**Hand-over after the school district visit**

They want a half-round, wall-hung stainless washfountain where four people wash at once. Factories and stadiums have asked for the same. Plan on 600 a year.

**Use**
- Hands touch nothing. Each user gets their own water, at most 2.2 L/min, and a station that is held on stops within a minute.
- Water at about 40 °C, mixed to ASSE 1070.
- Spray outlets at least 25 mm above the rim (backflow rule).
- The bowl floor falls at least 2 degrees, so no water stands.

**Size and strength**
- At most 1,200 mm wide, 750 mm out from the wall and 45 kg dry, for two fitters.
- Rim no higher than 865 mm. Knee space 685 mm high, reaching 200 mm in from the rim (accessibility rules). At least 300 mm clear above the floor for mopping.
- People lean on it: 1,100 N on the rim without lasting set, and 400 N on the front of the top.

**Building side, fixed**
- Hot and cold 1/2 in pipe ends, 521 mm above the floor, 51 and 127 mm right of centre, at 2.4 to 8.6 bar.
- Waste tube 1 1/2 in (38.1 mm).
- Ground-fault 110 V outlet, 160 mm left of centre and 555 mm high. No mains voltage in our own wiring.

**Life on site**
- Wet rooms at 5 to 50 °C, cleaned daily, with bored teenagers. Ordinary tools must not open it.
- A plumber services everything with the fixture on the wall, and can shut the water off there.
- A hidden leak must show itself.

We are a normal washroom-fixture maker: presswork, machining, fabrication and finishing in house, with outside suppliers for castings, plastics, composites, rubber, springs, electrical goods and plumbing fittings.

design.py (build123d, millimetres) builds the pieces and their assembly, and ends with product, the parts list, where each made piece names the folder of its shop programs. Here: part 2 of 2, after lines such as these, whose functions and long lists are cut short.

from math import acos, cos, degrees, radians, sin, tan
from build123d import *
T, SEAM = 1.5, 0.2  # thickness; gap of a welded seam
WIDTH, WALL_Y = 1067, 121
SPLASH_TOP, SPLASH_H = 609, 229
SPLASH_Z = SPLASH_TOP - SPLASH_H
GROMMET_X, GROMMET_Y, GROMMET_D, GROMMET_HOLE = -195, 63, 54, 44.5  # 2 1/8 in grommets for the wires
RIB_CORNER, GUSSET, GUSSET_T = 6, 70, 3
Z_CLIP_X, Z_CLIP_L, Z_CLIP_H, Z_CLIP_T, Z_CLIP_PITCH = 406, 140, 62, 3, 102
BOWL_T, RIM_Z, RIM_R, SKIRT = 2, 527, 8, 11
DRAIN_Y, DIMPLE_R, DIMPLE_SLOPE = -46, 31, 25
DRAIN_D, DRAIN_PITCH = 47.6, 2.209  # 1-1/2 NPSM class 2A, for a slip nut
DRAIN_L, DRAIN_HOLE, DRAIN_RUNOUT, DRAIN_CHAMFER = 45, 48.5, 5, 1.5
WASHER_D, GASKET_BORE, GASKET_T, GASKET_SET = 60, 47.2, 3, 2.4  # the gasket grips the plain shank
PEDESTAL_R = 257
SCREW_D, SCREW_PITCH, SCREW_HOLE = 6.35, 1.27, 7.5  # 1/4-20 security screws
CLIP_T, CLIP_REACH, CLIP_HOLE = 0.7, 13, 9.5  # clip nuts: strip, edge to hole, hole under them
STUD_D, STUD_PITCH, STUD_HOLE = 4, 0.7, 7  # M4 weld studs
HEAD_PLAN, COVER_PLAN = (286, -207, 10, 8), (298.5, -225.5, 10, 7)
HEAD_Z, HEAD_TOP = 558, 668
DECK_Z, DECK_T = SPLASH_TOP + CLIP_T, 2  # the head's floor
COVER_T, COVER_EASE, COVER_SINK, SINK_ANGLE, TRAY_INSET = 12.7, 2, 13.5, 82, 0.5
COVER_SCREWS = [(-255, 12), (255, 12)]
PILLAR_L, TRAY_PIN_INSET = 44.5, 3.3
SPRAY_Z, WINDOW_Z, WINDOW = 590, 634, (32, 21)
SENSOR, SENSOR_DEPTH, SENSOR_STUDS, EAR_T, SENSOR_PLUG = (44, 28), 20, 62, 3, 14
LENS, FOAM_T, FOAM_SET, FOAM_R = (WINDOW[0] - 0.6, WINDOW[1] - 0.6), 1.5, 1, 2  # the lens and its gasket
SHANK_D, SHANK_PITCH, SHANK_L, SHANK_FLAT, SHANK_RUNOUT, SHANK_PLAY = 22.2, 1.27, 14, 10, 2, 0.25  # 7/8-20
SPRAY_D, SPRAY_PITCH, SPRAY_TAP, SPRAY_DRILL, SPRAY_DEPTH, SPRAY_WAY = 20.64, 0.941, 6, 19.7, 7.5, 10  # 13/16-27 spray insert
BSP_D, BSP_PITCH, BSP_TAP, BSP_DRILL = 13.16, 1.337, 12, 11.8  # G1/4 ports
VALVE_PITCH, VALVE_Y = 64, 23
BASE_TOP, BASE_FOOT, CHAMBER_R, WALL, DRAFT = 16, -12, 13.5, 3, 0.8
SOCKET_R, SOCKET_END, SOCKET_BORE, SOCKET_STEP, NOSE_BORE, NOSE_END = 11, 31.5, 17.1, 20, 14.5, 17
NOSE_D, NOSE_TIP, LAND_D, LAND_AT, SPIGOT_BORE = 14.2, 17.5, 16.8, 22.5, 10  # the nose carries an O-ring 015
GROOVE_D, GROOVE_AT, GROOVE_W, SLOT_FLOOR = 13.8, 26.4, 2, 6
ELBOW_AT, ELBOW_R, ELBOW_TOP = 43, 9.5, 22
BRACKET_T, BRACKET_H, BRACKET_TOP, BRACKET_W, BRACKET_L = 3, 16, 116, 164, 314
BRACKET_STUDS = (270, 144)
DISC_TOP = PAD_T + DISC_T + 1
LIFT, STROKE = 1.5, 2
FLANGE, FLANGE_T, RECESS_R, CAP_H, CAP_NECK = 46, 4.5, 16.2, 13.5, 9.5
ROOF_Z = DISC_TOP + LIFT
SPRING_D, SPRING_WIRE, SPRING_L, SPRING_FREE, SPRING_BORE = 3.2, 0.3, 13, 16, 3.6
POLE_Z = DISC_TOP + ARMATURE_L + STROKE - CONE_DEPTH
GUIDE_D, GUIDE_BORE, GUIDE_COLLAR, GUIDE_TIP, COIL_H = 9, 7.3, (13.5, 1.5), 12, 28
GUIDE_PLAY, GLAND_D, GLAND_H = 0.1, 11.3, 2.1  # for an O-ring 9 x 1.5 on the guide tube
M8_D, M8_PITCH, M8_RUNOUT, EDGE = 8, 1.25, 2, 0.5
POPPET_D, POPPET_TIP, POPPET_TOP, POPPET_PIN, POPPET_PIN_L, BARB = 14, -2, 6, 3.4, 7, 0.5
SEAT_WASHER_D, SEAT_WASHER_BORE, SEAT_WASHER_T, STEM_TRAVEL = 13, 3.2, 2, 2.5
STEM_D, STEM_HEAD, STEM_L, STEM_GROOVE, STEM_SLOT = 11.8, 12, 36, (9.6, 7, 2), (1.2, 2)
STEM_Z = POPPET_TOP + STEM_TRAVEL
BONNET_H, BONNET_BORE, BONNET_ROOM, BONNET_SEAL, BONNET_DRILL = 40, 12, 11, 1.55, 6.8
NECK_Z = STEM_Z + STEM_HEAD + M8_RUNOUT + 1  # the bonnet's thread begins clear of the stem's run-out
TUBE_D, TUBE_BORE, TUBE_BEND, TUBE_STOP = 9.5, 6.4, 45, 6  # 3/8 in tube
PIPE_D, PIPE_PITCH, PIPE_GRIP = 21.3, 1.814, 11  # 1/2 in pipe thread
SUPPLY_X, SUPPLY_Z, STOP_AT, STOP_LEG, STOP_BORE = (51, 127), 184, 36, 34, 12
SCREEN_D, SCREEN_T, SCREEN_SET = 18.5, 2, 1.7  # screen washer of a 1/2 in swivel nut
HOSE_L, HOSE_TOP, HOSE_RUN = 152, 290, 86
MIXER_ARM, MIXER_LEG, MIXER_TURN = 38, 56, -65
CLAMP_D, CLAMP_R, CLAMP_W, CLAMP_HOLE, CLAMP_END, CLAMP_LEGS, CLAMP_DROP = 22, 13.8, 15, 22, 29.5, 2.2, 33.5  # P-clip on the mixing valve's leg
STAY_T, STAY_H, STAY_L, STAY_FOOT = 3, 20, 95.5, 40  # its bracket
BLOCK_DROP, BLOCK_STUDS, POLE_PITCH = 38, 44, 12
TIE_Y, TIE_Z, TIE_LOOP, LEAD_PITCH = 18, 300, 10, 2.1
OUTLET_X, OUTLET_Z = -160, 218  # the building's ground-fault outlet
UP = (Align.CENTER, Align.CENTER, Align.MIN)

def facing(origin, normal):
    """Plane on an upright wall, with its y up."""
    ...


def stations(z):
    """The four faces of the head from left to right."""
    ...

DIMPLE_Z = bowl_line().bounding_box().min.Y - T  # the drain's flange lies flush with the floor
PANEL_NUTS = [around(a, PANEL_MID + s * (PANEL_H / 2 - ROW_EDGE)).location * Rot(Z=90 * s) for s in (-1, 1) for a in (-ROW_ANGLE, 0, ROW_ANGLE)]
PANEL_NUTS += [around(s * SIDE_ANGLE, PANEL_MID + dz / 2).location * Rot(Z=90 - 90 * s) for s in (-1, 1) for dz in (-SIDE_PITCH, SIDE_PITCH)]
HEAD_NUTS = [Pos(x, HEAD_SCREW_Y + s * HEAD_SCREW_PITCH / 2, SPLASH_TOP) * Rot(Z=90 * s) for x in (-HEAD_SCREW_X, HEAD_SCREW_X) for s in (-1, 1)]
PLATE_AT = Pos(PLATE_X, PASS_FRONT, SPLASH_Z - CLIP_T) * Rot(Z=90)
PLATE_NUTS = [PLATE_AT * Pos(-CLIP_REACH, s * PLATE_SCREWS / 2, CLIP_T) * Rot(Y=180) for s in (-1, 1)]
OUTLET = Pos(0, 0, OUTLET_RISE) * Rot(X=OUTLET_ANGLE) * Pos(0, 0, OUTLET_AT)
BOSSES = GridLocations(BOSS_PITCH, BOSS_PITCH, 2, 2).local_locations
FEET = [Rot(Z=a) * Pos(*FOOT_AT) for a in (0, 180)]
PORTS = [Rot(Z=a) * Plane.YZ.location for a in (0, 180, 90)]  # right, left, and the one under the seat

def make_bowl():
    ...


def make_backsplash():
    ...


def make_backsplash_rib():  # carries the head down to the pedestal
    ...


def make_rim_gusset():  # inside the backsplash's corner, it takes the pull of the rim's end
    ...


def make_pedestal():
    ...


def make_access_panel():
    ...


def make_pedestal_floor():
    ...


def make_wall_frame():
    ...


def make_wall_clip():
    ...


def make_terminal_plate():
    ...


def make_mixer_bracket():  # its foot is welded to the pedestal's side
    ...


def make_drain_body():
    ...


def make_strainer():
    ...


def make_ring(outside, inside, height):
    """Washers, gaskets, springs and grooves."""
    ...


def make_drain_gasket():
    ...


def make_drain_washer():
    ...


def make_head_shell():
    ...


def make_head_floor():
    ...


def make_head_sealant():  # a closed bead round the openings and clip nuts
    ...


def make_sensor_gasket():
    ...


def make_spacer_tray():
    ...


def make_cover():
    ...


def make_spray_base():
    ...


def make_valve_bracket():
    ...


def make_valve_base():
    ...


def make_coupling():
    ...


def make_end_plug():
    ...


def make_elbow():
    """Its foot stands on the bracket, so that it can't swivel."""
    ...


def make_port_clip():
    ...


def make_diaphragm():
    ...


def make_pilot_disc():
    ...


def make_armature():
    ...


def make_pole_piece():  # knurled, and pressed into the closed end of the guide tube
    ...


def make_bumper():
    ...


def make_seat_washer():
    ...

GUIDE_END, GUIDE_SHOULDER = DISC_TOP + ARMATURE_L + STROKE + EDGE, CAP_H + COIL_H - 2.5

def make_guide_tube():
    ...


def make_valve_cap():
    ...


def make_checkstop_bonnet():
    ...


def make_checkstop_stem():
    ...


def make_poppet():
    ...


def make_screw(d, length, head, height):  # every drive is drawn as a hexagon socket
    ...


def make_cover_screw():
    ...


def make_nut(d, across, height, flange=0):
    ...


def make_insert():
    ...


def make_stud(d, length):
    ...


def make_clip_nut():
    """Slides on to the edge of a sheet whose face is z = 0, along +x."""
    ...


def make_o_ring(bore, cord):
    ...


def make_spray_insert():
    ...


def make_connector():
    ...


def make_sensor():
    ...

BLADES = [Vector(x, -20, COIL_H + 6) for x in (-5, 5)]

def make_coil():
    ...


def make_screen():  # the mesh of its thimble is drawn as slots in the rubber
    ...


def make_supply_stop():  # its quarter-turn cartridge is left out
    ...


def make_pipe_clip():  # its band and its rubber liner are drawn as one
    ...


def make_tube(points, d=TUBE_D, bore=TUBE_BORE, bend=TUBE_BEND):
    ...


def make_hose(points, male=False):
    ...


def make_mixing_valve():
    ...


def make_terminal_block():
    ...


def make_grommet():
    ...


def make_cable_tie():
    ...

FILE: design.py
def make_transformer():  # its blades, inside the wall's outlet, are left off
    with BuildPart() as transformer:
        Box(56, 76, 42, align=UP)
        fillet(transformer.edges().filter_by(Axis.Z), 5)
        with Locations((0, 28, 42)), GridLocations(POLE_PITCH, 0, 2, 1):
            Cylinder(3.5, 3, align=UP)
    return transformer.part


if __name__ == "__main__":
    flip = Rot(X=180)
    drain = Pos(0, DRAIN_Y, DIMPLE_Z)
    sprays = [p.location for p in stations(SPRAY_Z)]
    sensors = [p.offset(-T).location for p in stations(WINDOW_Z)]
    bracket = Pos(VALVE_PITCH / 2, VALVE_Y, T)
    bases = [bracket * Pos((i - 2) * VALVE_PITCH, 0, BRACKET_H - BASE_FOOT) * Rot(Z=180 * (i == 4)) for i in range(5)]  # the fifth is the checkstop
    *valves, check = tops = [base * Pos(Z=BASE_TOP) for base in bases]
    ports = [base * port for base in bases for port in PORTS]
    elbows = [base * Pos(0, ELBOW_AT, ELBOW_TOP) for base in bases]
    connectors = [spray * Pos(Z=-SHANK_L) * flip for spray in sprays] + elbows[:4]
    block = PLATE_AT * facing((0, 0, -BLOCK_DROP), (-1, 0, 0)).location
    transformer = facing((OUTLET_X, WALL_Y, OUTLET_Z), (0, -1, 0)).location
    blend = [elbows[4].position + (0, 0, z - BSP_TAP + 2) for z in (0, HOSE_L)]
    mixer = Pos(blend[1]) * Pos(Z=MIXER_LEG - PIPE_GRIP) * Rot(Z=MIXER_TURN)  # its hoses leave the checkstop's slot free from above
    clamp = facing(mixer.position + (0, CLAMP_R, -CLAMP_DROP), (0, -1, 0)).location
    supplies = [facing((x, WALL_Y, SUPPLY_Z), (0, -1, 0)).location for x in SUPPLY_X]
    screens = [place * Pos(0, STOP_LEG, STOP_AT) * Rot(X=-90) for place in supplies]
    studs = [sensor * Pos(s * SENSOR_STUDS / 2, 0) * flip for sensor in sensors for s in (-1, 1)]
    studs += [bracket * p for p in GridLocations(*BRACKET_STUDS, 2, 2)] + [block * Pos(s * BLOCK_STUDS / 2, 0) for s in (-1, 1)] + [clamp * Pos(CLAMP_HOLE, 0)]
    tray_pins = [p.offset(-T - TRAY_PIN_INSET).location * Rot(X=90) for p in stations(HEAD_TOP)]  # they locate the tray inside the head
    ribs = [Plane.YZ.location * Pos(T, SPLASH_Z + SPLASH_H / 2, s * (PEDESTAL_R - T / 2)) for s in (-1, 1)]
    gussets = [Pos(s * (WIDTH / 2 - T), T, RIM_Z - GUSSET_T) * Rot(Z=45 + 45 * s) for s in (-1, 1)]
    grommets = [Pos(GROMMET_X, GROMMET_Y, z) for z in (SPLASH_Z + T / 2, SPLASH_TOP - T / 2)]
    ties = [facing((T - PEDESTAL_R, GROMMET_Y, TIE_Z), (1, 0, 0)).location, Pos(GROMMET_X, TIE_Y, DECK_Z + DECK_T)]
    clip_nuts = PANEL_NUTS + HEAD_NUTS + PLATE_NUTS

    def at(place, x=0, y=0, z=0):
        return (place * Pos(x, y, z)).position

    def way(place, x=0, y=0, z=1):
        return at(place, x, y, z) - at(place)

    tubes = [[at(low, z=TUBE_STOP), Vector(at(low).X, at(low).Y, SPRAY_Z), at(high, z=100), at(high, z=TUBE_STOP)] for low, high in zip(elbows, connectors[:4])]
    hot, cold = [[at(mixer, y=s * (MIXER_ARM - PIPE_GRIP)), at(mixer, y=s * HOSE_RUN), Vector(x, y, HOSE_TOP), Vector(at(screen).X, at(screen).Y, HOSE_TOP), at(screen, z=SCREEN_SET - PIPE_GRIP)]
                 for s, screen, x, y in ((-1, screens[0], SUPPLY_X[0], at(mixer, y=-HOSE_RUN).Y), (1, screens[1], at(mixer, y=HOSE_RUN).X, WALL_Y - STOP_AT))]

    z_clip, spray_base, valve_base, coupling, end_plug, elbow = make_wall_clip(), make_spray_base(), make_valve_base(), make_coupling(), make_end_plug(), make_elbow()
    port_clip, diaphragm, disc, armature, bumper = make_port_clip(), make_diaphragm(), make_pilot_disc(), make_armature(), make_bumper()
    guide_tube, cap, coil, sensor, spray_insert, connector = make_guide_tube(), make_valve_cap(), make_coil(), make_sensor(), make_spray_insert(), make_connector()
    clip_nut, cover_screw, security_screw = make_clip_nut(), make_cover_screw(), make_screw(SCREW_D, 12.7, 11, 3.3)
    cap_screw, base_screw, insert = make_screw(4, 12, 8, 3.1), make_screw(4.8, 22, 9.1, 4), make_insert()
    stud, stud_nut, pillar_stud, pillar = make_stud(STUD_D, 12), make_nut(STUD_D, 7, 4.6, 10), make_stud(SCREW_D, 32), make_nut(SCREW_D, 11, PILLAR_L)
    spray_nut, coil_nut, port_ring = make_nut(SHANK_D, 28, 6), make_nut(M8_D, 13, 6.5), make_o_ring(14, 1.78)
    rib, gusset, grommet, cable_tie, sensor_gasket = make_backsplash_rib(), make_rim_gusset(), make_grommet(), make_cable_tie(), make_sensor_gasket()
    pole_piece, guide_ring, supply_stop, screen = make_pole_piece(), make_o_ring(GUIDE_D, 1.5), make_supply_stop(), make_screen()
    spray_washer = make_ring(19.5, 15, 3)
    spring = make_ring(SPRING_D, SPRING_D - 2 * SPRING_WIRE, SPRING_L)
    springs = [valve * Pos(Z=POLE_Z - SPRING_L) for valve in valves] + [check * Pos(Z=POPPET_TOP + POPPET_PIN_L)]

    assembly = Compound(children=[
        Location() * make_backsplash(),  # Backsplash-1
        *[place * rib for place in ribs],  # Backsplash rib
        *[place * gusset for place in gussets],  # Rim gusset
        Location() * make_bowl(),  # Bowl-1
        Location() * make_pedestal(),  # Pedestal-1
        Location() * make_pedestal_floor(),  # Pedestal floor-1
        Pos(0, WALL_Y, (SPLASH_Z + T) / 2) * Rot(X=90) * make_wall_frame(),  # Wall frame-1
        *[Pos(s * Z_CLIP_X, WALL_Y, SPLASH_TOP - T) * z_clip for s in (-1, 1)],  # Wall clip
        Location() * make_access_panel(),  # Access panel-1
        *[place * clip_nut for place in clip_nuts],  # Clip nut
        *[place * Pos(Z=CLIP_T + (DECK_T if place in HEAD_NUTS else T)) * security_screw for place in clip_nuts],  # Security screw
        drain * make_drain_body(),  # Drain body-1
        drain * Pos(Z=T) * make_strainer(),  # Strainer-1
        drain * Pos(Z=-BOWL_T - GASKET_SET) * make_drain_gasket(),  # Drain gasket-1
        drain * Pos(Z=-BOWL_T - GASKET_SET - T) * make_drain_washer(),  # Drain washer-1
        drain * Pos(Z=-BOWL_T - GASKET_SET - T) * flip * make_nut(DRAIN_D, 57, 9),  # Drain locknut-1
        Location() * make_head_shell(),  # Head shell-1
        Location() * make_head_floor(),  # Head floor-1
        Location() * make_head_sealant(),  # Head sealant-1
        Pos(Z=HEAD_TOP) * make_spacer_tray(),  # Spacer tray-1
        Pos(Z=HEAD_TOP + T) * make_cover(),  # Cover-1
        *[Pos(x, y, DECK_Z + DECK_T) * pillar_stud for x, y in COVER_SCREWS],  # Cover stud
        *[Pos(x, y, HEAD_TOP - PILLAR_L) * pillar for x, y in COVER_SCREWS],  # Coupling nut
        *[Pos(x, y, HEAD_TOP + T + COVER_T) * cover_screw for x, y in COVER_SCREWS],  # Cover screw
        *[place * spray_base for place in sprays],  # Spray base

        *[place * OUTLET * spray_insert for place in sprays],  # Spray insert
        *[place * OUTLET * Pos(Z=-SPRAY_DEPTH) * spray_washer for place in sprays],  # Spray washer
        *[place * Pos(Z=-T) * flip * spray_nut for place in sprays],  # Spray locknut
        *[place * sensor for place in sensors],  # Infrared sensor
        *[place * Pos(Z=-FOAM_SET) * sensor_gasket for place in sensors],  # Sensor gasket
        *[place * stud for place in studs],  # Weld stud
        *[place * stud for place in tray_pins],  # Weld pin
        *[place * Pos(Z=CLAMP_LEGS if place is studs[-1] else EAR_T) * stud_nut for place in studs],  # Flange nut
        *[place * connector for place in connectors],  # Tube connector
        Location() * make_tube(tubes[0]),  # Left side tube-1
        Location() * make_tube(tubes[1]),  # Left front tube-1
        Location() * make_tube(tubes[2]),  # Right front tube-1
        Location() * make_tube(tubes[3]),  # Right side tube-1
        bracket * make_valve_bracket(),  # Valve bracket-1
        *[place * valve_base for place in bases],  # Valve base
        *[place * foot * base_screw for place in bases for foot in FEET],  # Base screw
        *[place * boss * insert for place in tops for boss in BOSSES],  # Thread insert
        *[place * boss * Pos(Z=FLANGE_T) * cap_screw for place in tops for boss in BOSSES],  # Cap screw
        *[place * coupling for place in ports[:12:3]],  # Coupling
        *[place * end_plug for place in (ports[1], ports[13])],  # End plug
        *[place * elbow for place in bases],  # Elbow
        *[place * Pos(Z=(SOCKET_STEP + LAND_AT) / 2) * port_ring for place in ports],  # Port O-ring
        *[place * Pos(Z=GROOVE_AT) * port_clip for place in ports],  # Port clip
        *[place * diaphragm for place in valves],  # Diaphragm
        *[place * disc for place in valves],  # Pilot disc
        *[place * Pos(Z=DISC_TOP) * armature for place in valves],  # Armature
        *[place * Pos(Z=DISC_TOP) * bumper for place in valves],  # Bumper
        *[place * spring for place in springs],  # Valve spring
        *[place * cap for place in valves],  # Valve cap
        *[place * guide_tube for place in valves],  # Guide tube
        *[place * Pos(Z=ROOF_Z + GUIDE_COLLAR[1] + GLAND_H / 2) * guide_ring for place in valves],  # Guide O-ring
        *[place * Pos(Z=POLE_Z) * pole_piece for place in valves],  # Pole piece
        *[place * Pos(Z=CAP_H) * coil for place in valves],  # Solenoid coil
        *[place * Pos(Z=CAP_H + COIL_H) * coil_nut for place in valves],  # Coil nut
        check * make_checkstop_bonnet(),  # Checkstop bonnet-1
        check * Pos(Z=BONNET_SEAL / 2) * make_o_ring(28, 2),  # Bonnet O-ring-1
        check * Pos(Z=STEM_Z) * make_checkstop_stem(),  # Checkstop stem-1
        check * Pos(Z=STEM_Z + STEM_GROOVE[1] + STEM_GROOVE[2] / 2) * make_o_ring(9.5, 1.5),  # Stem O-ring-1
        check * make_poppet(),  # Poppet-1
        check * make_seat_washer(),  # Seat washer-1
        *[place * supply_stop for place in supplies],  # Supply stop
        *[place * screen for place in screens],  # Inlet screen
        mixer * make_mixing_valve(),  # Mixing valve-1
        clamp * make_pipe_clip(),  # Pipe clip-1
        Pos(clamp.position) * Pos(STAY_L, 0) * make_mixer_bracket(),  # Mixer bracket-1
        Location() * make_hose(blend, male=True),  # Blend hose-1
        Location() * make_hose(hot),  # Hot hose-1
        Location() * make_hose(cold),  # Cold hose-1
        PLATE_AT * make_terminal_plate(),  # Terminal plate-1
        block * make_terminal_block(),  # Terminal block-1
        transformer * make_transformer(),  # Transformer-1
        *[place * grommet for place in grommets],  # Grommet
        *[place * cable_tie for place in ties],  # Cable tie
    ])

    def copies(name, count, first=1):
        return [f"{name}-{i}" for i in range(first, first + count)]

    def thread(male, d, pitch, start, end):
        start, end = [list(p) if isinstance(p, (Vector, tuple)) else [0, 0, p] for p in (start, end)]
        return {"male": male, "d": d, "pitch": pitch, "from": start, "to": end}

    def made(name, material="stainless steel 304", finish="stainless steel", **more):
        return {name: {"folder": name.lower().replace(" ", "_"), "material": material, "finish": finish, **more}}

    def bought(name, what, *threads, material="stainless steel 304", finish="stainless steel", **more):
        return {name: {"bought": what, "material": material, "finish": finish, **({"threads": list(threads)} if threads else {}), **more}}

    def hose_thread(a, b):
        return thread(False, PIPE_D, PIPE_PITCH, a, a + (b - a).normalized() * PIPE_GRIP)

    def put(names, side=(0, 0, 1), travel=40):
        return {"put": [names] if isinstance(names, str) else names, "from": list(side), "travel": travel}

    def lead_in(names, *moves):
        return {"put": [names] if isinstance(names, str) else names, "path": moves}

    def each(name, places, side=(0, 0, 1), travel=40, first=1):
        """One step a copy, each from that side of its own place."""
        return [put(copy, way(place, *side), travel) for copy, place in zip(copies(name, len(places), first), places)]

    def lead(finish, *points):
        return {"d": 2, "finish": finish, "through": [["frame", list(p), list(direction)] for p, direction in points]}

    above, below, front, behind = (0, 0, 1), (0, 0, -1), (0, -1, 0), (0, 1, 0)
    tube_names = ["Left side tube", "Left front tube", "Right front tube", "Right side tube"]
    plugged = ["Coupling-1", "End plug-1", "Elbow-1"] + [f"{n}-{k}" for i in (2, 3, 4) for n, k in (("Coupling", i), ("Coupling", i - 1), ("Elbow", i))] + ["Coupling-4", "End plug-2", "Elbow-5"]
    four = range(1, 5)
    wires, left = [], (-1, 0, 0)
    for s in (-1, 1):  # both cores: transformer to terminal block, on to each sensor, and from the sensor to its coil
        pole = s * POLE_PITCH / 2
        wires.append(lead("grey plastic", (at(transformer, pole, 28, 45), front), (at(block, pole, -35, 16), above), (at(block, pole, -POLE_PITCH / 2, 11), above)))
        for i, (eye, valve) in enumerate(zip(sensors, valves)):
            feed = ("red plastic", (at(block, pole, POLE_PITCH / 2, 11), front), TIE_Z - 40)  # the four leads of a core share one crimped lug
            output = ("black plastic", (at(valve * Pos(Z=CAP_H), *BLADES[s > 0]), above), TIE_Z - 140)
            for side, (finish, start, z) in zip((-1, 1), (feed, output)):
                u, v = (side + s / 2) * LEAD_PITCH, (i - 1.5) * LEAD_PITCH  # its place in the bundle
                wires.append(lead(finish, start, ((GROMMET_X, v, z + u), left), (at(ties[0], v, 0, TIE_LOOP + u), above), *[(at(place, u, v), above) for place in grommets],
                                  (at(ties[1], u, 0, TIE_LOOP + v), front), *[(at(eye, 3 * u, 0, -SENSOR_DEPTH - SENSOR_PLUG - d), way(eye)) for d in (30, 0)]))

    product = {
        "name": "Semicircular stainless steel washfountain",
        "yearly": 600,
        "stands": False,
        "mounted": ["Wall clip-1", "Wall clip-2", "Wall frame-1", "Transformer-1", "Supply stop-1", "Supply stop-2"],
        "pieces": {
            **{k: v for name in ("Backsplash", "Backsplash rib", "Bowl", "Pedestal", "Pedestal floor", "Wall frame", "Wall clip", "Access panel", "Terminal plate",
                                 "Head shell", "Head floor", "Spacer tray", "Strainer", "Drain washer", "Rim gusset", "Mixer bracket") for k, v in made(name).items()},
            **made("Cover", "acrylic", "light grey plastic"),  # mineral-filled solid surface
            **made("Valve bracket", "ABS", "black plastic"),
            **made("Valve base", "PP-GF30", "dark grey plastic"),
            **made("Valve cap", "PP-GF30", "dark grey plastic"),
            **made("Checkstop bonnet", "PP-GF30", "dark grey plastic", threads=[thread(False, M8_D, M8_PITCH, NECK_Z, BONNET_H)]),
            **made("Checkstop stem", threads=[thread(True, M8_D, M8_PITCH, STEM_HEAD, STEM_L)]),
            **made("Guide tube", threads=[thread(True, M8_D, M8_PITCH, GUIDE_SHOULDER, GUIDE_SHOULDER + GUIDE_TIP)]),
            **made("Drain body", threads=[thread(True, DRAIN_D, DRAIN_PITCH, -DRAIN_RUNOUT, -DRAIN_L)]),
            **made("Spray base", threads=[thread(True, SHANK_D, SHANK_PITCH, -SHANK_RUNOUT, -SHANK_L), thread(False, BSP_D, BSP_PITCH, -SHANK_L, BSP_TAP - SHANK_L),
                                          thread(False, SPRAY_D, SPRAY_PITCH, at(OUTLET), at(OUTLET, z=-SPRAY_TAP))]),
            **made("Armature", "stainless steel 430"),
            **made("Pole piece", "stainless steel 430"),
            **made("Valve spring", "stainless spring steel 301"),
            **made("Sensor gasket", "foam", "black rubber"),  # closed-cell EPDM
            **made("Port clip", "stainless spring steel 301", flexible=True),
            **{k: v for name in ("Coupling", "End plug", "Elbow", "Pilot disc", "Poppet") for k, v in made(name, "acetal (POM)", "white plastic").items()},
            **{k: v for name in ("Diaphragm", "Bumper", "Seat washer", "Drain gasket") for k, v in made(name, "rubber EPDM", "black rubber").items()},
            **bought("Security screw", "security button head screw 1/4-20 x 1/2, stainless", thread(True, SCREW_D, SCREW_PITCH, 0, -12.7)),
            **bought("Cover screw", "security flat head screw 1/4-20 x 1, stainless", thread(True, SCREW_D, SCREW_PITCH, -5, -25.4)),
            **bought("Clip nut", "U-type clip nut 1/4-20, stainless", thread(False, SCREW_D, SCREW_PITCH, -T, -T - 6), material="stainless spring steel 301", flexible=True),
            **bought("Cover stud", "weld stud 1/4-20 x 1 1/4, stainless", thread(True, SCREW_D, SCREW_PITCH, 2, 32)),
            **bought("Coupling nut", "hexagon coupling nut 1/4-20 x 1 3/4, stainless, thread lock on its stud", thread(False, SCREW_D, SCREW_PITCH, 0, PILLAR_L)),
            **bought("Weld stud", "weld stud M4 x 12, ISO 13918 PT, stainless", thread(True, STUD_D, STUD_PITCH, 2, 12)),
            **bought("Weld pin", "plain weld pin 4 x 12, ISO 13918 UT, stainless"),
            **bought("Flange nut", "serrated flange nut M4, stainless", thread(False, STUD_D, STUD_PITCH, 0, 4.6)),
            **bought("Cap screw", "ISO7045 M4x12"),
            **bought("Base screw", "TAPPING 4.8x22"),
            **bought("Thread insert", "INSERT M4x8", material="brass", finish="brass"),
            **bought("Drain locknut", "drain locknut 1-1/2 NPSM, stainless", thread(False, DRAIN_D, DRAIN_PITCH, 0, 9)),
            **bought("Spray locknut", "panel nut 7/8-20, stainless", thread(False, SHANK_D, SHANK_PITCH, 0.8, 6)),
            **bought("Spray insert", "vandal-resistant spray insert 13/16-27 male, 1.9 L/min", thread(True, SPRAY_D, SPRAY_PITCH, 0, 1 - SPRAY_TAP), material="brass", finish="chrome"),
            **bought("Spray washer", "flat washer 19.5 x 15 x 3, for a 13/16-27 spray insert", material="rubber EPDM", finish="black rubber"),
            **bought("Head sealant", "sanitary silicone sealant", material="silicone", finish="clear"),
            **bought("Tube connector", "compression connector G1/4 with seal x 3/8 in tube, 10 bar", thread(True, BSP_D, BSP_PITCH, 0, 2 - BSP_TAP), material="acetal (POM)", finish="white plastic"),
            **bought("Coil nut", "nylon hexagon nut M8", thread(False, M8_D, M8_PITCH, 0, 6.5), material="PA6", finish="white plastic"),
            **bought("Port O-ring", "ORING 14x1.78", material="rubber EPDM", finish="black rubber"),
            **bought("Bonnet O-ring", "ORING 28x2", material="rubber EPDM", finish="black rubber"),
            **bought("Stem O-ring", "ORING 9.5x1.5", material="rubber EPDM", finish="black rubber"),
            **bought("Guide O-ring", "ORING 9x1.5", material="rubber EPDM", finish="black rubber"),
            **bought("Inlet screen", "screen washer for a 1/2 in swivel nut, stainless 60 mesh thimble in a rubber rim", material="rubber EPDM", finish="black rubber"),
            **bought("Supply stop", "quarter-turn angle stop 1/2 in, female x male, screwdriver slot, 10 bar", thread(False, PIPE_D, PIPE_PITCH, 0, PIPE_GRIP),
                     thread(True, PIPE_D, PIPE_PITCH, (0, STOP_LEG, STOP_AT), (0, STOP_LEG - 13, STOP_AT)), material="brass", finish="chrome", grams=150),
            **bought("Pipe clip", "P-clip 22 mm, DIN 3016-1, band 15 wide, rubber-lined stainless", grams=17),
            **{k: v for name, colour in zip(tube_names, ("red", "green", "yellow", "blue")) for k, v in
               bought(name, "polyethylene water tube 3/8 x 1/4 in, 10 bar", material="LDPE", finish=f"{colour} plastic", flexible=True).items()},
            # the hoses are rubber inside a stainless braid, with brass ends
            **bought("Blend hose", "braided hose 6 in, G1/4 with seal x 1/2 in swivel nut, 10 bar", thread(True, BSP_D, BSP_PITCH, blend[0], at(elbows[4])), hose_thread(*blend[::-1]), grams=90, material="rubber EPDM"),
            **bought("Hot hose", "braided supply hose, 1/2 in swivel nuts, 10 bar", hose_thread(*hot[:2]), hose_thread(*hot[:-3:-1]), grams=160, material="rubber EPDM"),
            **bought("Cold hose", "braided supply hose, 1/2 in swivel nuts, 10 bar", hose_thread(*cold[:2]), hose_thread(*cold[:-3:-1]), grams=160, material="rubber EPDM"),
            **bought("Mixing valve", "thermostatic mixing valve 1/2 in with checks, ASSE 1070, 35 to 43 C, 8.6 bar", thread(True, PIPE_D, PIPE_PITCH, -MIXER_LEG, 13 - MIXER_LEG),
                     *[thread(True, PIPE_D, PIPE_PITCH, (0, s * MIXER_ARM, 0), (0, s * (MIXER_ARM - 13), 0)) for s in (-1, 1)], material="brass", finish="brass", grams=480),
            **bought("Infrared sensor", "infrared hand sensor 24 V AC with 30 s timer and signal lamp, potted, plugs on its supply and output leads", material="PC", finish="black plastic", grams=45),
            **bought("Solenoid coil", "solenoid coil 24 V AC 6 W, DC winding behind a built-in bridge rectifier, 9 mm bore, with yoke, 11 mm pole sleeves and blade terminals", material="PBT-GF30", finish="blue plastic", grams=85),
            **bought("Terminal block", "barrier terminal block, 2 poles, 300 V 20 A", material="PA6", finish="black plastic", grams=25),
            **bought("Grommet", "rubber grommet 2 1/8 x 7/16 in, for a 1 3/4 in hole", material="rubber EPDM", finish="black rubber"),
            **bought("Cable tie", "cable tie 4 in on a self-adhesive base", material="PA6", finish="white plastic"),
            **bought("Transformer", "plug-in class 2 transformer 110 V to 24 V AC, 40 VA, fused", material="ABS V0", finish="black plastic", grams=650),
        },
        "bodies": {"frame": [], "stem": ["Checkstop stem-1", "Stem O-ring-1"], "poppet": ["Poppet-1", "Seat washer-1"],
                   **{f"armature {i}": [f"Armature-{i}", f"Bumper-{i}"] for i in four},
                   **{f"diaphragm {i}": [f"Diaphragm-{i}", f"Pilot disc-{i}"] for i in four}},
        "joins": [
            *[[a + "-1", b + "-1", "weld"] for a, b in (("Bowl", "Backsplash"), ("Pedestal", "Bowl"), ("Pedestal", "Backsplash"), ("Pedestal floor", "Pedestal"), ("Wall frame", "Pedestal"),
                                                        ("Wall frame", "Pedestal floor"), ("Wall frame", "Backsplash"), ("Head floor", "Head shell"), ("Strainer", "Drain body"),
                                                        ("Mixer bracket", "Pedestal"))],  # TIG, blended and passivated; the bowl's seam is watertight
            *[[name, "Backsplash-1", "weld"] for name in copies("Backsplash rib", 2) + copies("Rim gusset", 2)],
            *[[a, b, "weld"] for a, b in zip(copies("Weld stud", 15) + copies("Weld pin", 4) + copies("Cover stud", 2),
                                             ["Head shell-1"] * 8 + ["Pedestal floor-1"] * 4 + ["Terminal plate-1"] * 2 + ["Mixer bracket-1"] + ["Spacer tray-1"] * 4 + ["Head floor-1"] * 2)],
            *[[a, b, "clamp"] for a, b in zip(copies("Clip nut", 16), ["Pedestal-1"] * 10 + ["Backsplash-1"] * 6)],
            *[["Backsplash-1", clip, "rests"] for clip in copies("Wall clip", 2)],
            *[[f"Thread insert-{i + 1}", f"Valve base-{i // 4 + 1}", "overmould"] for i in range(20)],
            *[[f"Port clip-{i + 1}", piece, "snap"] for i, piece in enumerate(plugged)],
            *[[f"{tube_names[i % 4]}-1", f"Tube connector-{i + 1}", "crimp"] for i in range(8)],  # a nut squeezes the ferrule on to the tube
            *[[f"{a}-{i}", f"{b}-{i}", how] for i in four for a, b, how in (("Guide tube", "Valve cap", "press"), ("Pole piece", "Guide tube", "press"),
                                                                           ("Bumper", "Armature", "snap"), ("Pilot disc", "Diaphragm", "snap"))],
            ["Seat washer-1", "Poppet-1", "snap"], ["Pipe clip-1", "Mixing valve-1", "clamp"],
            ["Head sealant-1", "Backsplash-1", "glue"],
            *[[name, "Backsplash-1", "snap"] for name in copies("Grommet", 2)],
            ["Cable tie-1", "Pedestal-1", "glue"], ["Cable tie-2", "Head floor-1", "glue"],
        ],
        "joints": [
            # rectified, the coils don't hum, and four with their sensors take 31 VA;
            # the guide tube's non-magnetic wall breaks the iron circuit twice, so the armature drops when the current is off
            *[{"name": f"armature {i}", "type": "slide", "on": "frame", "moves": f"armature {i}", "at": list(at(valve)), "axis": above, "range": [0, STROKE]} for i, valve in zip(four, valves)],
            *[{"name": f"diaphragm {i}", "type": "slide", "on": "frame", "moves": f"diaphragm {i}", "at": list(at(valve)), "axis": above, "range": [0, LIFT],
               "after": {f"armature {i}": STROKE}, "holds_by": "load"} for i, valve in zip(four, valves)],
            {"name": "check", "type": "slide", "on": "frame", "moves": "poppet", "at": list(at(check)), "axis": above, "range": [0, STEM_TRAVEL]},
            {"name": "stop", "type": "screw", "on": "frame", "moves": "stem", "at": list(at(check)), "axis": below, "pitch": M8_PITCH, "range": [0, 360 * STEM_TRAVEL / M8_PITCH]},
            # a last quarter turn of the stem squeezes the seat washer
        ],
        "stops": [
            *[{"joint": f"{joint} {i}", "at": end, "between": [f"{a}-{i}", f"{b}-{i}"]} for i in four for joint, end, a, b in (
                ("armature", 0, "Bumper", "Pilot disc"), ("armature", STROKE, "Armature", "Pole piece"), ("diaphragm", 0, "Diaphragm", "Valve base"), ("diaphragm", LIFT, "Pilot disc", "Valve cap"))],
            {"joint": "check", "at": 0, "between": ["Seat washer-1", "Valve base-5"]},
            {"joint": "check", "at": STEM_TRAVEL, "between": ["Poppet-1", "Checkstop stem-1"]},
            {"joint": "stop", "at": 0, "between": ["Checkstop stem-1", "Checkstop bonnet-1"]},
            {"joint": "stop", "at": 360 * STEM_TRAVEL / M8_PITCH, "between": ["Checkstop stem-1", "Poppet-1"]},
        ],
        "springs": [{"copy": f"Valve spring-{i + 1}", "from": [f"armature {i + 1}" if i < 4 else "poppet", list(at(place))], "to": ["frame" if i < 4 else "stem", list(at(place, z=SPRING_L))]}
                    for i, place in enumerate(springs)],
        "bends": [[f"Diaphragm-{i}", f"Valve cap-{i}"] for i in four],
        "cables": wires,
        "order": [
            {"group": "floor", "steps": [put("Pedestal floor-1"), put(copies("Weld stud", 4, 9))]},
            {"group": "tray", "steps": [put("Spacer tray-1"), put(copies("Weld pin", 4), below)]},
            {"group": "strainer", "steps": [put("Drain body-1"), put("Strainer-1")]},
            *[{"group": f"seal {i}", "steps": [put(f"Diaphragm-{i}"), put(f"Pilot disc-{i}")]} for i in four],
            *[{"group": f"plunger {i}", "steps": [put(f"Armature-{i}"), put(f"Bumper-{i}", below)]} for i in four],
            *[{"group": f"cap {i}", "steps": [put(f"Guide tube-{i}"), put(f"Pole piece-{i}", below), put(f"Guide O-ring-{i}", travel=50), put(f"Valve cap-{i}", travel=60)]} for i in four],
            *[{"group": f"base {i + 1}", "steps": [put(copies("Thread insert", 4, 4 * i + 1)), put(f"Valve base-{i + 1}", below)]} for i in range(5)],
            {"group": "poppet", "steps": [put("Poppet-1"), put("Seat washer-1", below)]},
            {"group": "bonnet", "steps": [put("Checkstop stem-1"), put("Stem O-ring-1"), put("Checkstop bonnet-1"), put("Bonnet O-ring-1", below)]},

            {"group": "manifold", "steps": [
                put("@base 1"), *each("Port O-ring", ports[:3]), put("Coupling-1", (1, 0, 0)),
                *[step for i in range(2, 6) for step in (
                    put(f"Port O-ring-{3 * i - 1 - (i == 5)}", (1, 0, 0)), put(f"@base {i}", (1, 0, 0)), put(f"Port O-ring-{3 * i - 2 + (i == 5)}", (1, 0, 0)),
                    put(f"Port O-ring-{3 * i}", way(ports[3 * i - 1])), put(f"Coupling-{i}" if i < 5 else "End plug-2", (1, 0, 0)))],
                put("End plug-1", (-1, 0, 0)), *each("Elbow", bases, behind), put(copies("Port clip", 15)),
                put([f"@seal {i}" for i in four]), put([f"@plunger {i}" for i in four]), put("@poppet"), put(copies("Valve spring", 5)),
                put([f"@cap {i}" for i in four], travel=60), put("@bonnet"), put(copies("Cap screw", 20)), put(copies("Solenoid coil", 4), travel=60), put(copies("Coil nut", 4)),
                put("Valve bracket-1", below), put(copies("Base screw", 10)), put(copies("Tube connector", 4, 5))]},
            {"group": "terminals", "steps": [put("Terminal plate-1"), put(copies("Weld stud", 2, 13), front), put("Terminal block-1", front), put(copies("Flange nut", 2, 13), front)]},
            *[{"group": f"sensor {i}", "steps": [put(f"Infrared sensor-{i}"), put(f"Sensor gasket-{i}", way(sensor))]} for i, sensor in zip(four, sensors)],
            {"group": "stay", "steps": [put("Mixer bracket-1"), put("Weld stud-15", front)]},
            {"group": "mixer", "steps": [put("Mixing valve-1"), put("Pipe clip-1", below)]},
            {"group": "head", "steps": [
                put("Head shell-1"), *each("Weld stud", studs[:8]), put("Head floor-1", below, 120), put(copies("Cover stud", 2), travel=70),
                *each("Spray base", sprays), *each("Spray locknut", sprays, below, 25), *each("Tube connector", connectors[:4], travel=25),
                *[step for name in ("Spray washer", "Spray insert") for step in each(name, [spray * OUTLET for spray in sprays])],
                *[put(f"@sensor {i}", -way(sensor)) for i, sensor in zip(four, sensors)], *each("Flange nut", studs[:8], travel=20), put("Cable tie-2")]},
            {"group": "body", "steps": [
                put("Backsplash-1"), *[put(f"Backsplash rib-{i + 1}", behind, 150) | {"turn": {"at": list(at(place)), "axis": behind, "angle": 45}} for i, place in enumerate(ribs)],
                put(copies("Rim gusset", 2), behind, 130), put("Bowl-1", front), put("Pedestal-1", below), lead_in("@stay", (-60, 0, 0), (0, 200, 0)), put("@floor", below), put("Wall frame-1", behind),
                *each("Clip nut", clip_nuts, (-1, 0, 0), 25), put(copies("Grommet", 2), travel=15), lead_in("Cable tie-1", (60, 0, 0), (0, 200, 0)),
                lead_in("@manifold", (0, 0, 95), (0, -420, 0)), lead_in(copies("Flange nut", 4, 9), (0, 0, 150), (0, -400, 0)),
                lead_in("@mixer", (0, -30, 0), (-100, 0, 0), (0, -280, 0)), put("Flange nut-15", front, 20), {"put": ["Blend hose-1"], "in_place": "threaded"},
                lead_in("@terminals", (0, 0, -50), (0, 200, 0)), lead_in(copies("Security screw", 2, 15), (0, 0, -80), (0, 200, 0))]},
            put(copies("Wall clip", 2)), lead_in("@body", (0, 0, 30), (0, -150, 0)),
            put("@strainer", travel=70), *[lead_in(f"Drain {name}-1", (0, 0, -110), (0, -300, 0)) for name in ("gasket", "washer", "locknut")],
            {"put": ["Head sealant-1"], "in_place": "poured"}, lead_in("@head", (0, -20, 20), (0, 0, 60)), *each("Security screw", HEAD_NUTS, travel=20, first=11),
            put(copies("Supply stop", 2), front, 20), put(copies("Inlet screen", 2), travel=20),
            *[{"put": [f"{name}-1"], "in_place": "threaded"} for name in (*tube_names, "Hot hose", "Cold hose")], put("Transformer-1", front, 20),
            put(copies("Coupling nut", 2)), put("@tray"), put("Cover-1"), put(copies("Cover screw", 2)),
            put("Access panel-1", front, 200), *each("Security screw", PANEL_NUTS, travel=20),
        ],
        "show": [
            {"light": True, "seconds": 1},
            {"move": {f"armature {i}": STROKE for i in four}, "seconds": 1},
            {"move": {"check": STEM_TRAVEL, **{f"diaphragm {i}": LIFT for i in four}}, "seconds": 2},
            {"move": {"check": 0, **{f"{joint} {i}": 0 for joint in ("armature", "diaphragm") for i in four}}, "seconds": 2},
        ],
        "carries": [{"on": ["Bowl-1"], "newtons": 1100}],
        "spec": {
            "size": [1067, 654, None], "volts": 24, "watts": 28, "use": "wet", "celsius": [5, 50],
            "mates": [["Drain body-1", "1-1/2 NPSM"]],
            "loads": [{"on": "Bowl-1", "newtons": 1100, "way": below, "at": [0, RIM_R - WIDTH / 2, RIM_Z]}, {"in": "Valve base-1", "bar": 8.6},
                      {"on": "Cover-1", "newtons": 400, "way": below, "at": [0, HEAD_PLAN[1], HEAD_TOP + T + COVER_T]}],
            "flows": [{"of": "water", "bar": 8.6, "in": list(at(supplies[0], z=2 * PIPE_GRIP)), "out": list(at(spray * OUTLET, z=-SPRAY_DEPTH - 2)), "bore": 3,
                       "open": {"check": STEM_TRAVEL, f"armature {i}": STROKE, f"diaphragm {i}": LIFT}, "shut": {"check": STEM_TRAVEL}} for i, spray in zip(four, sprays)],
        },
    }
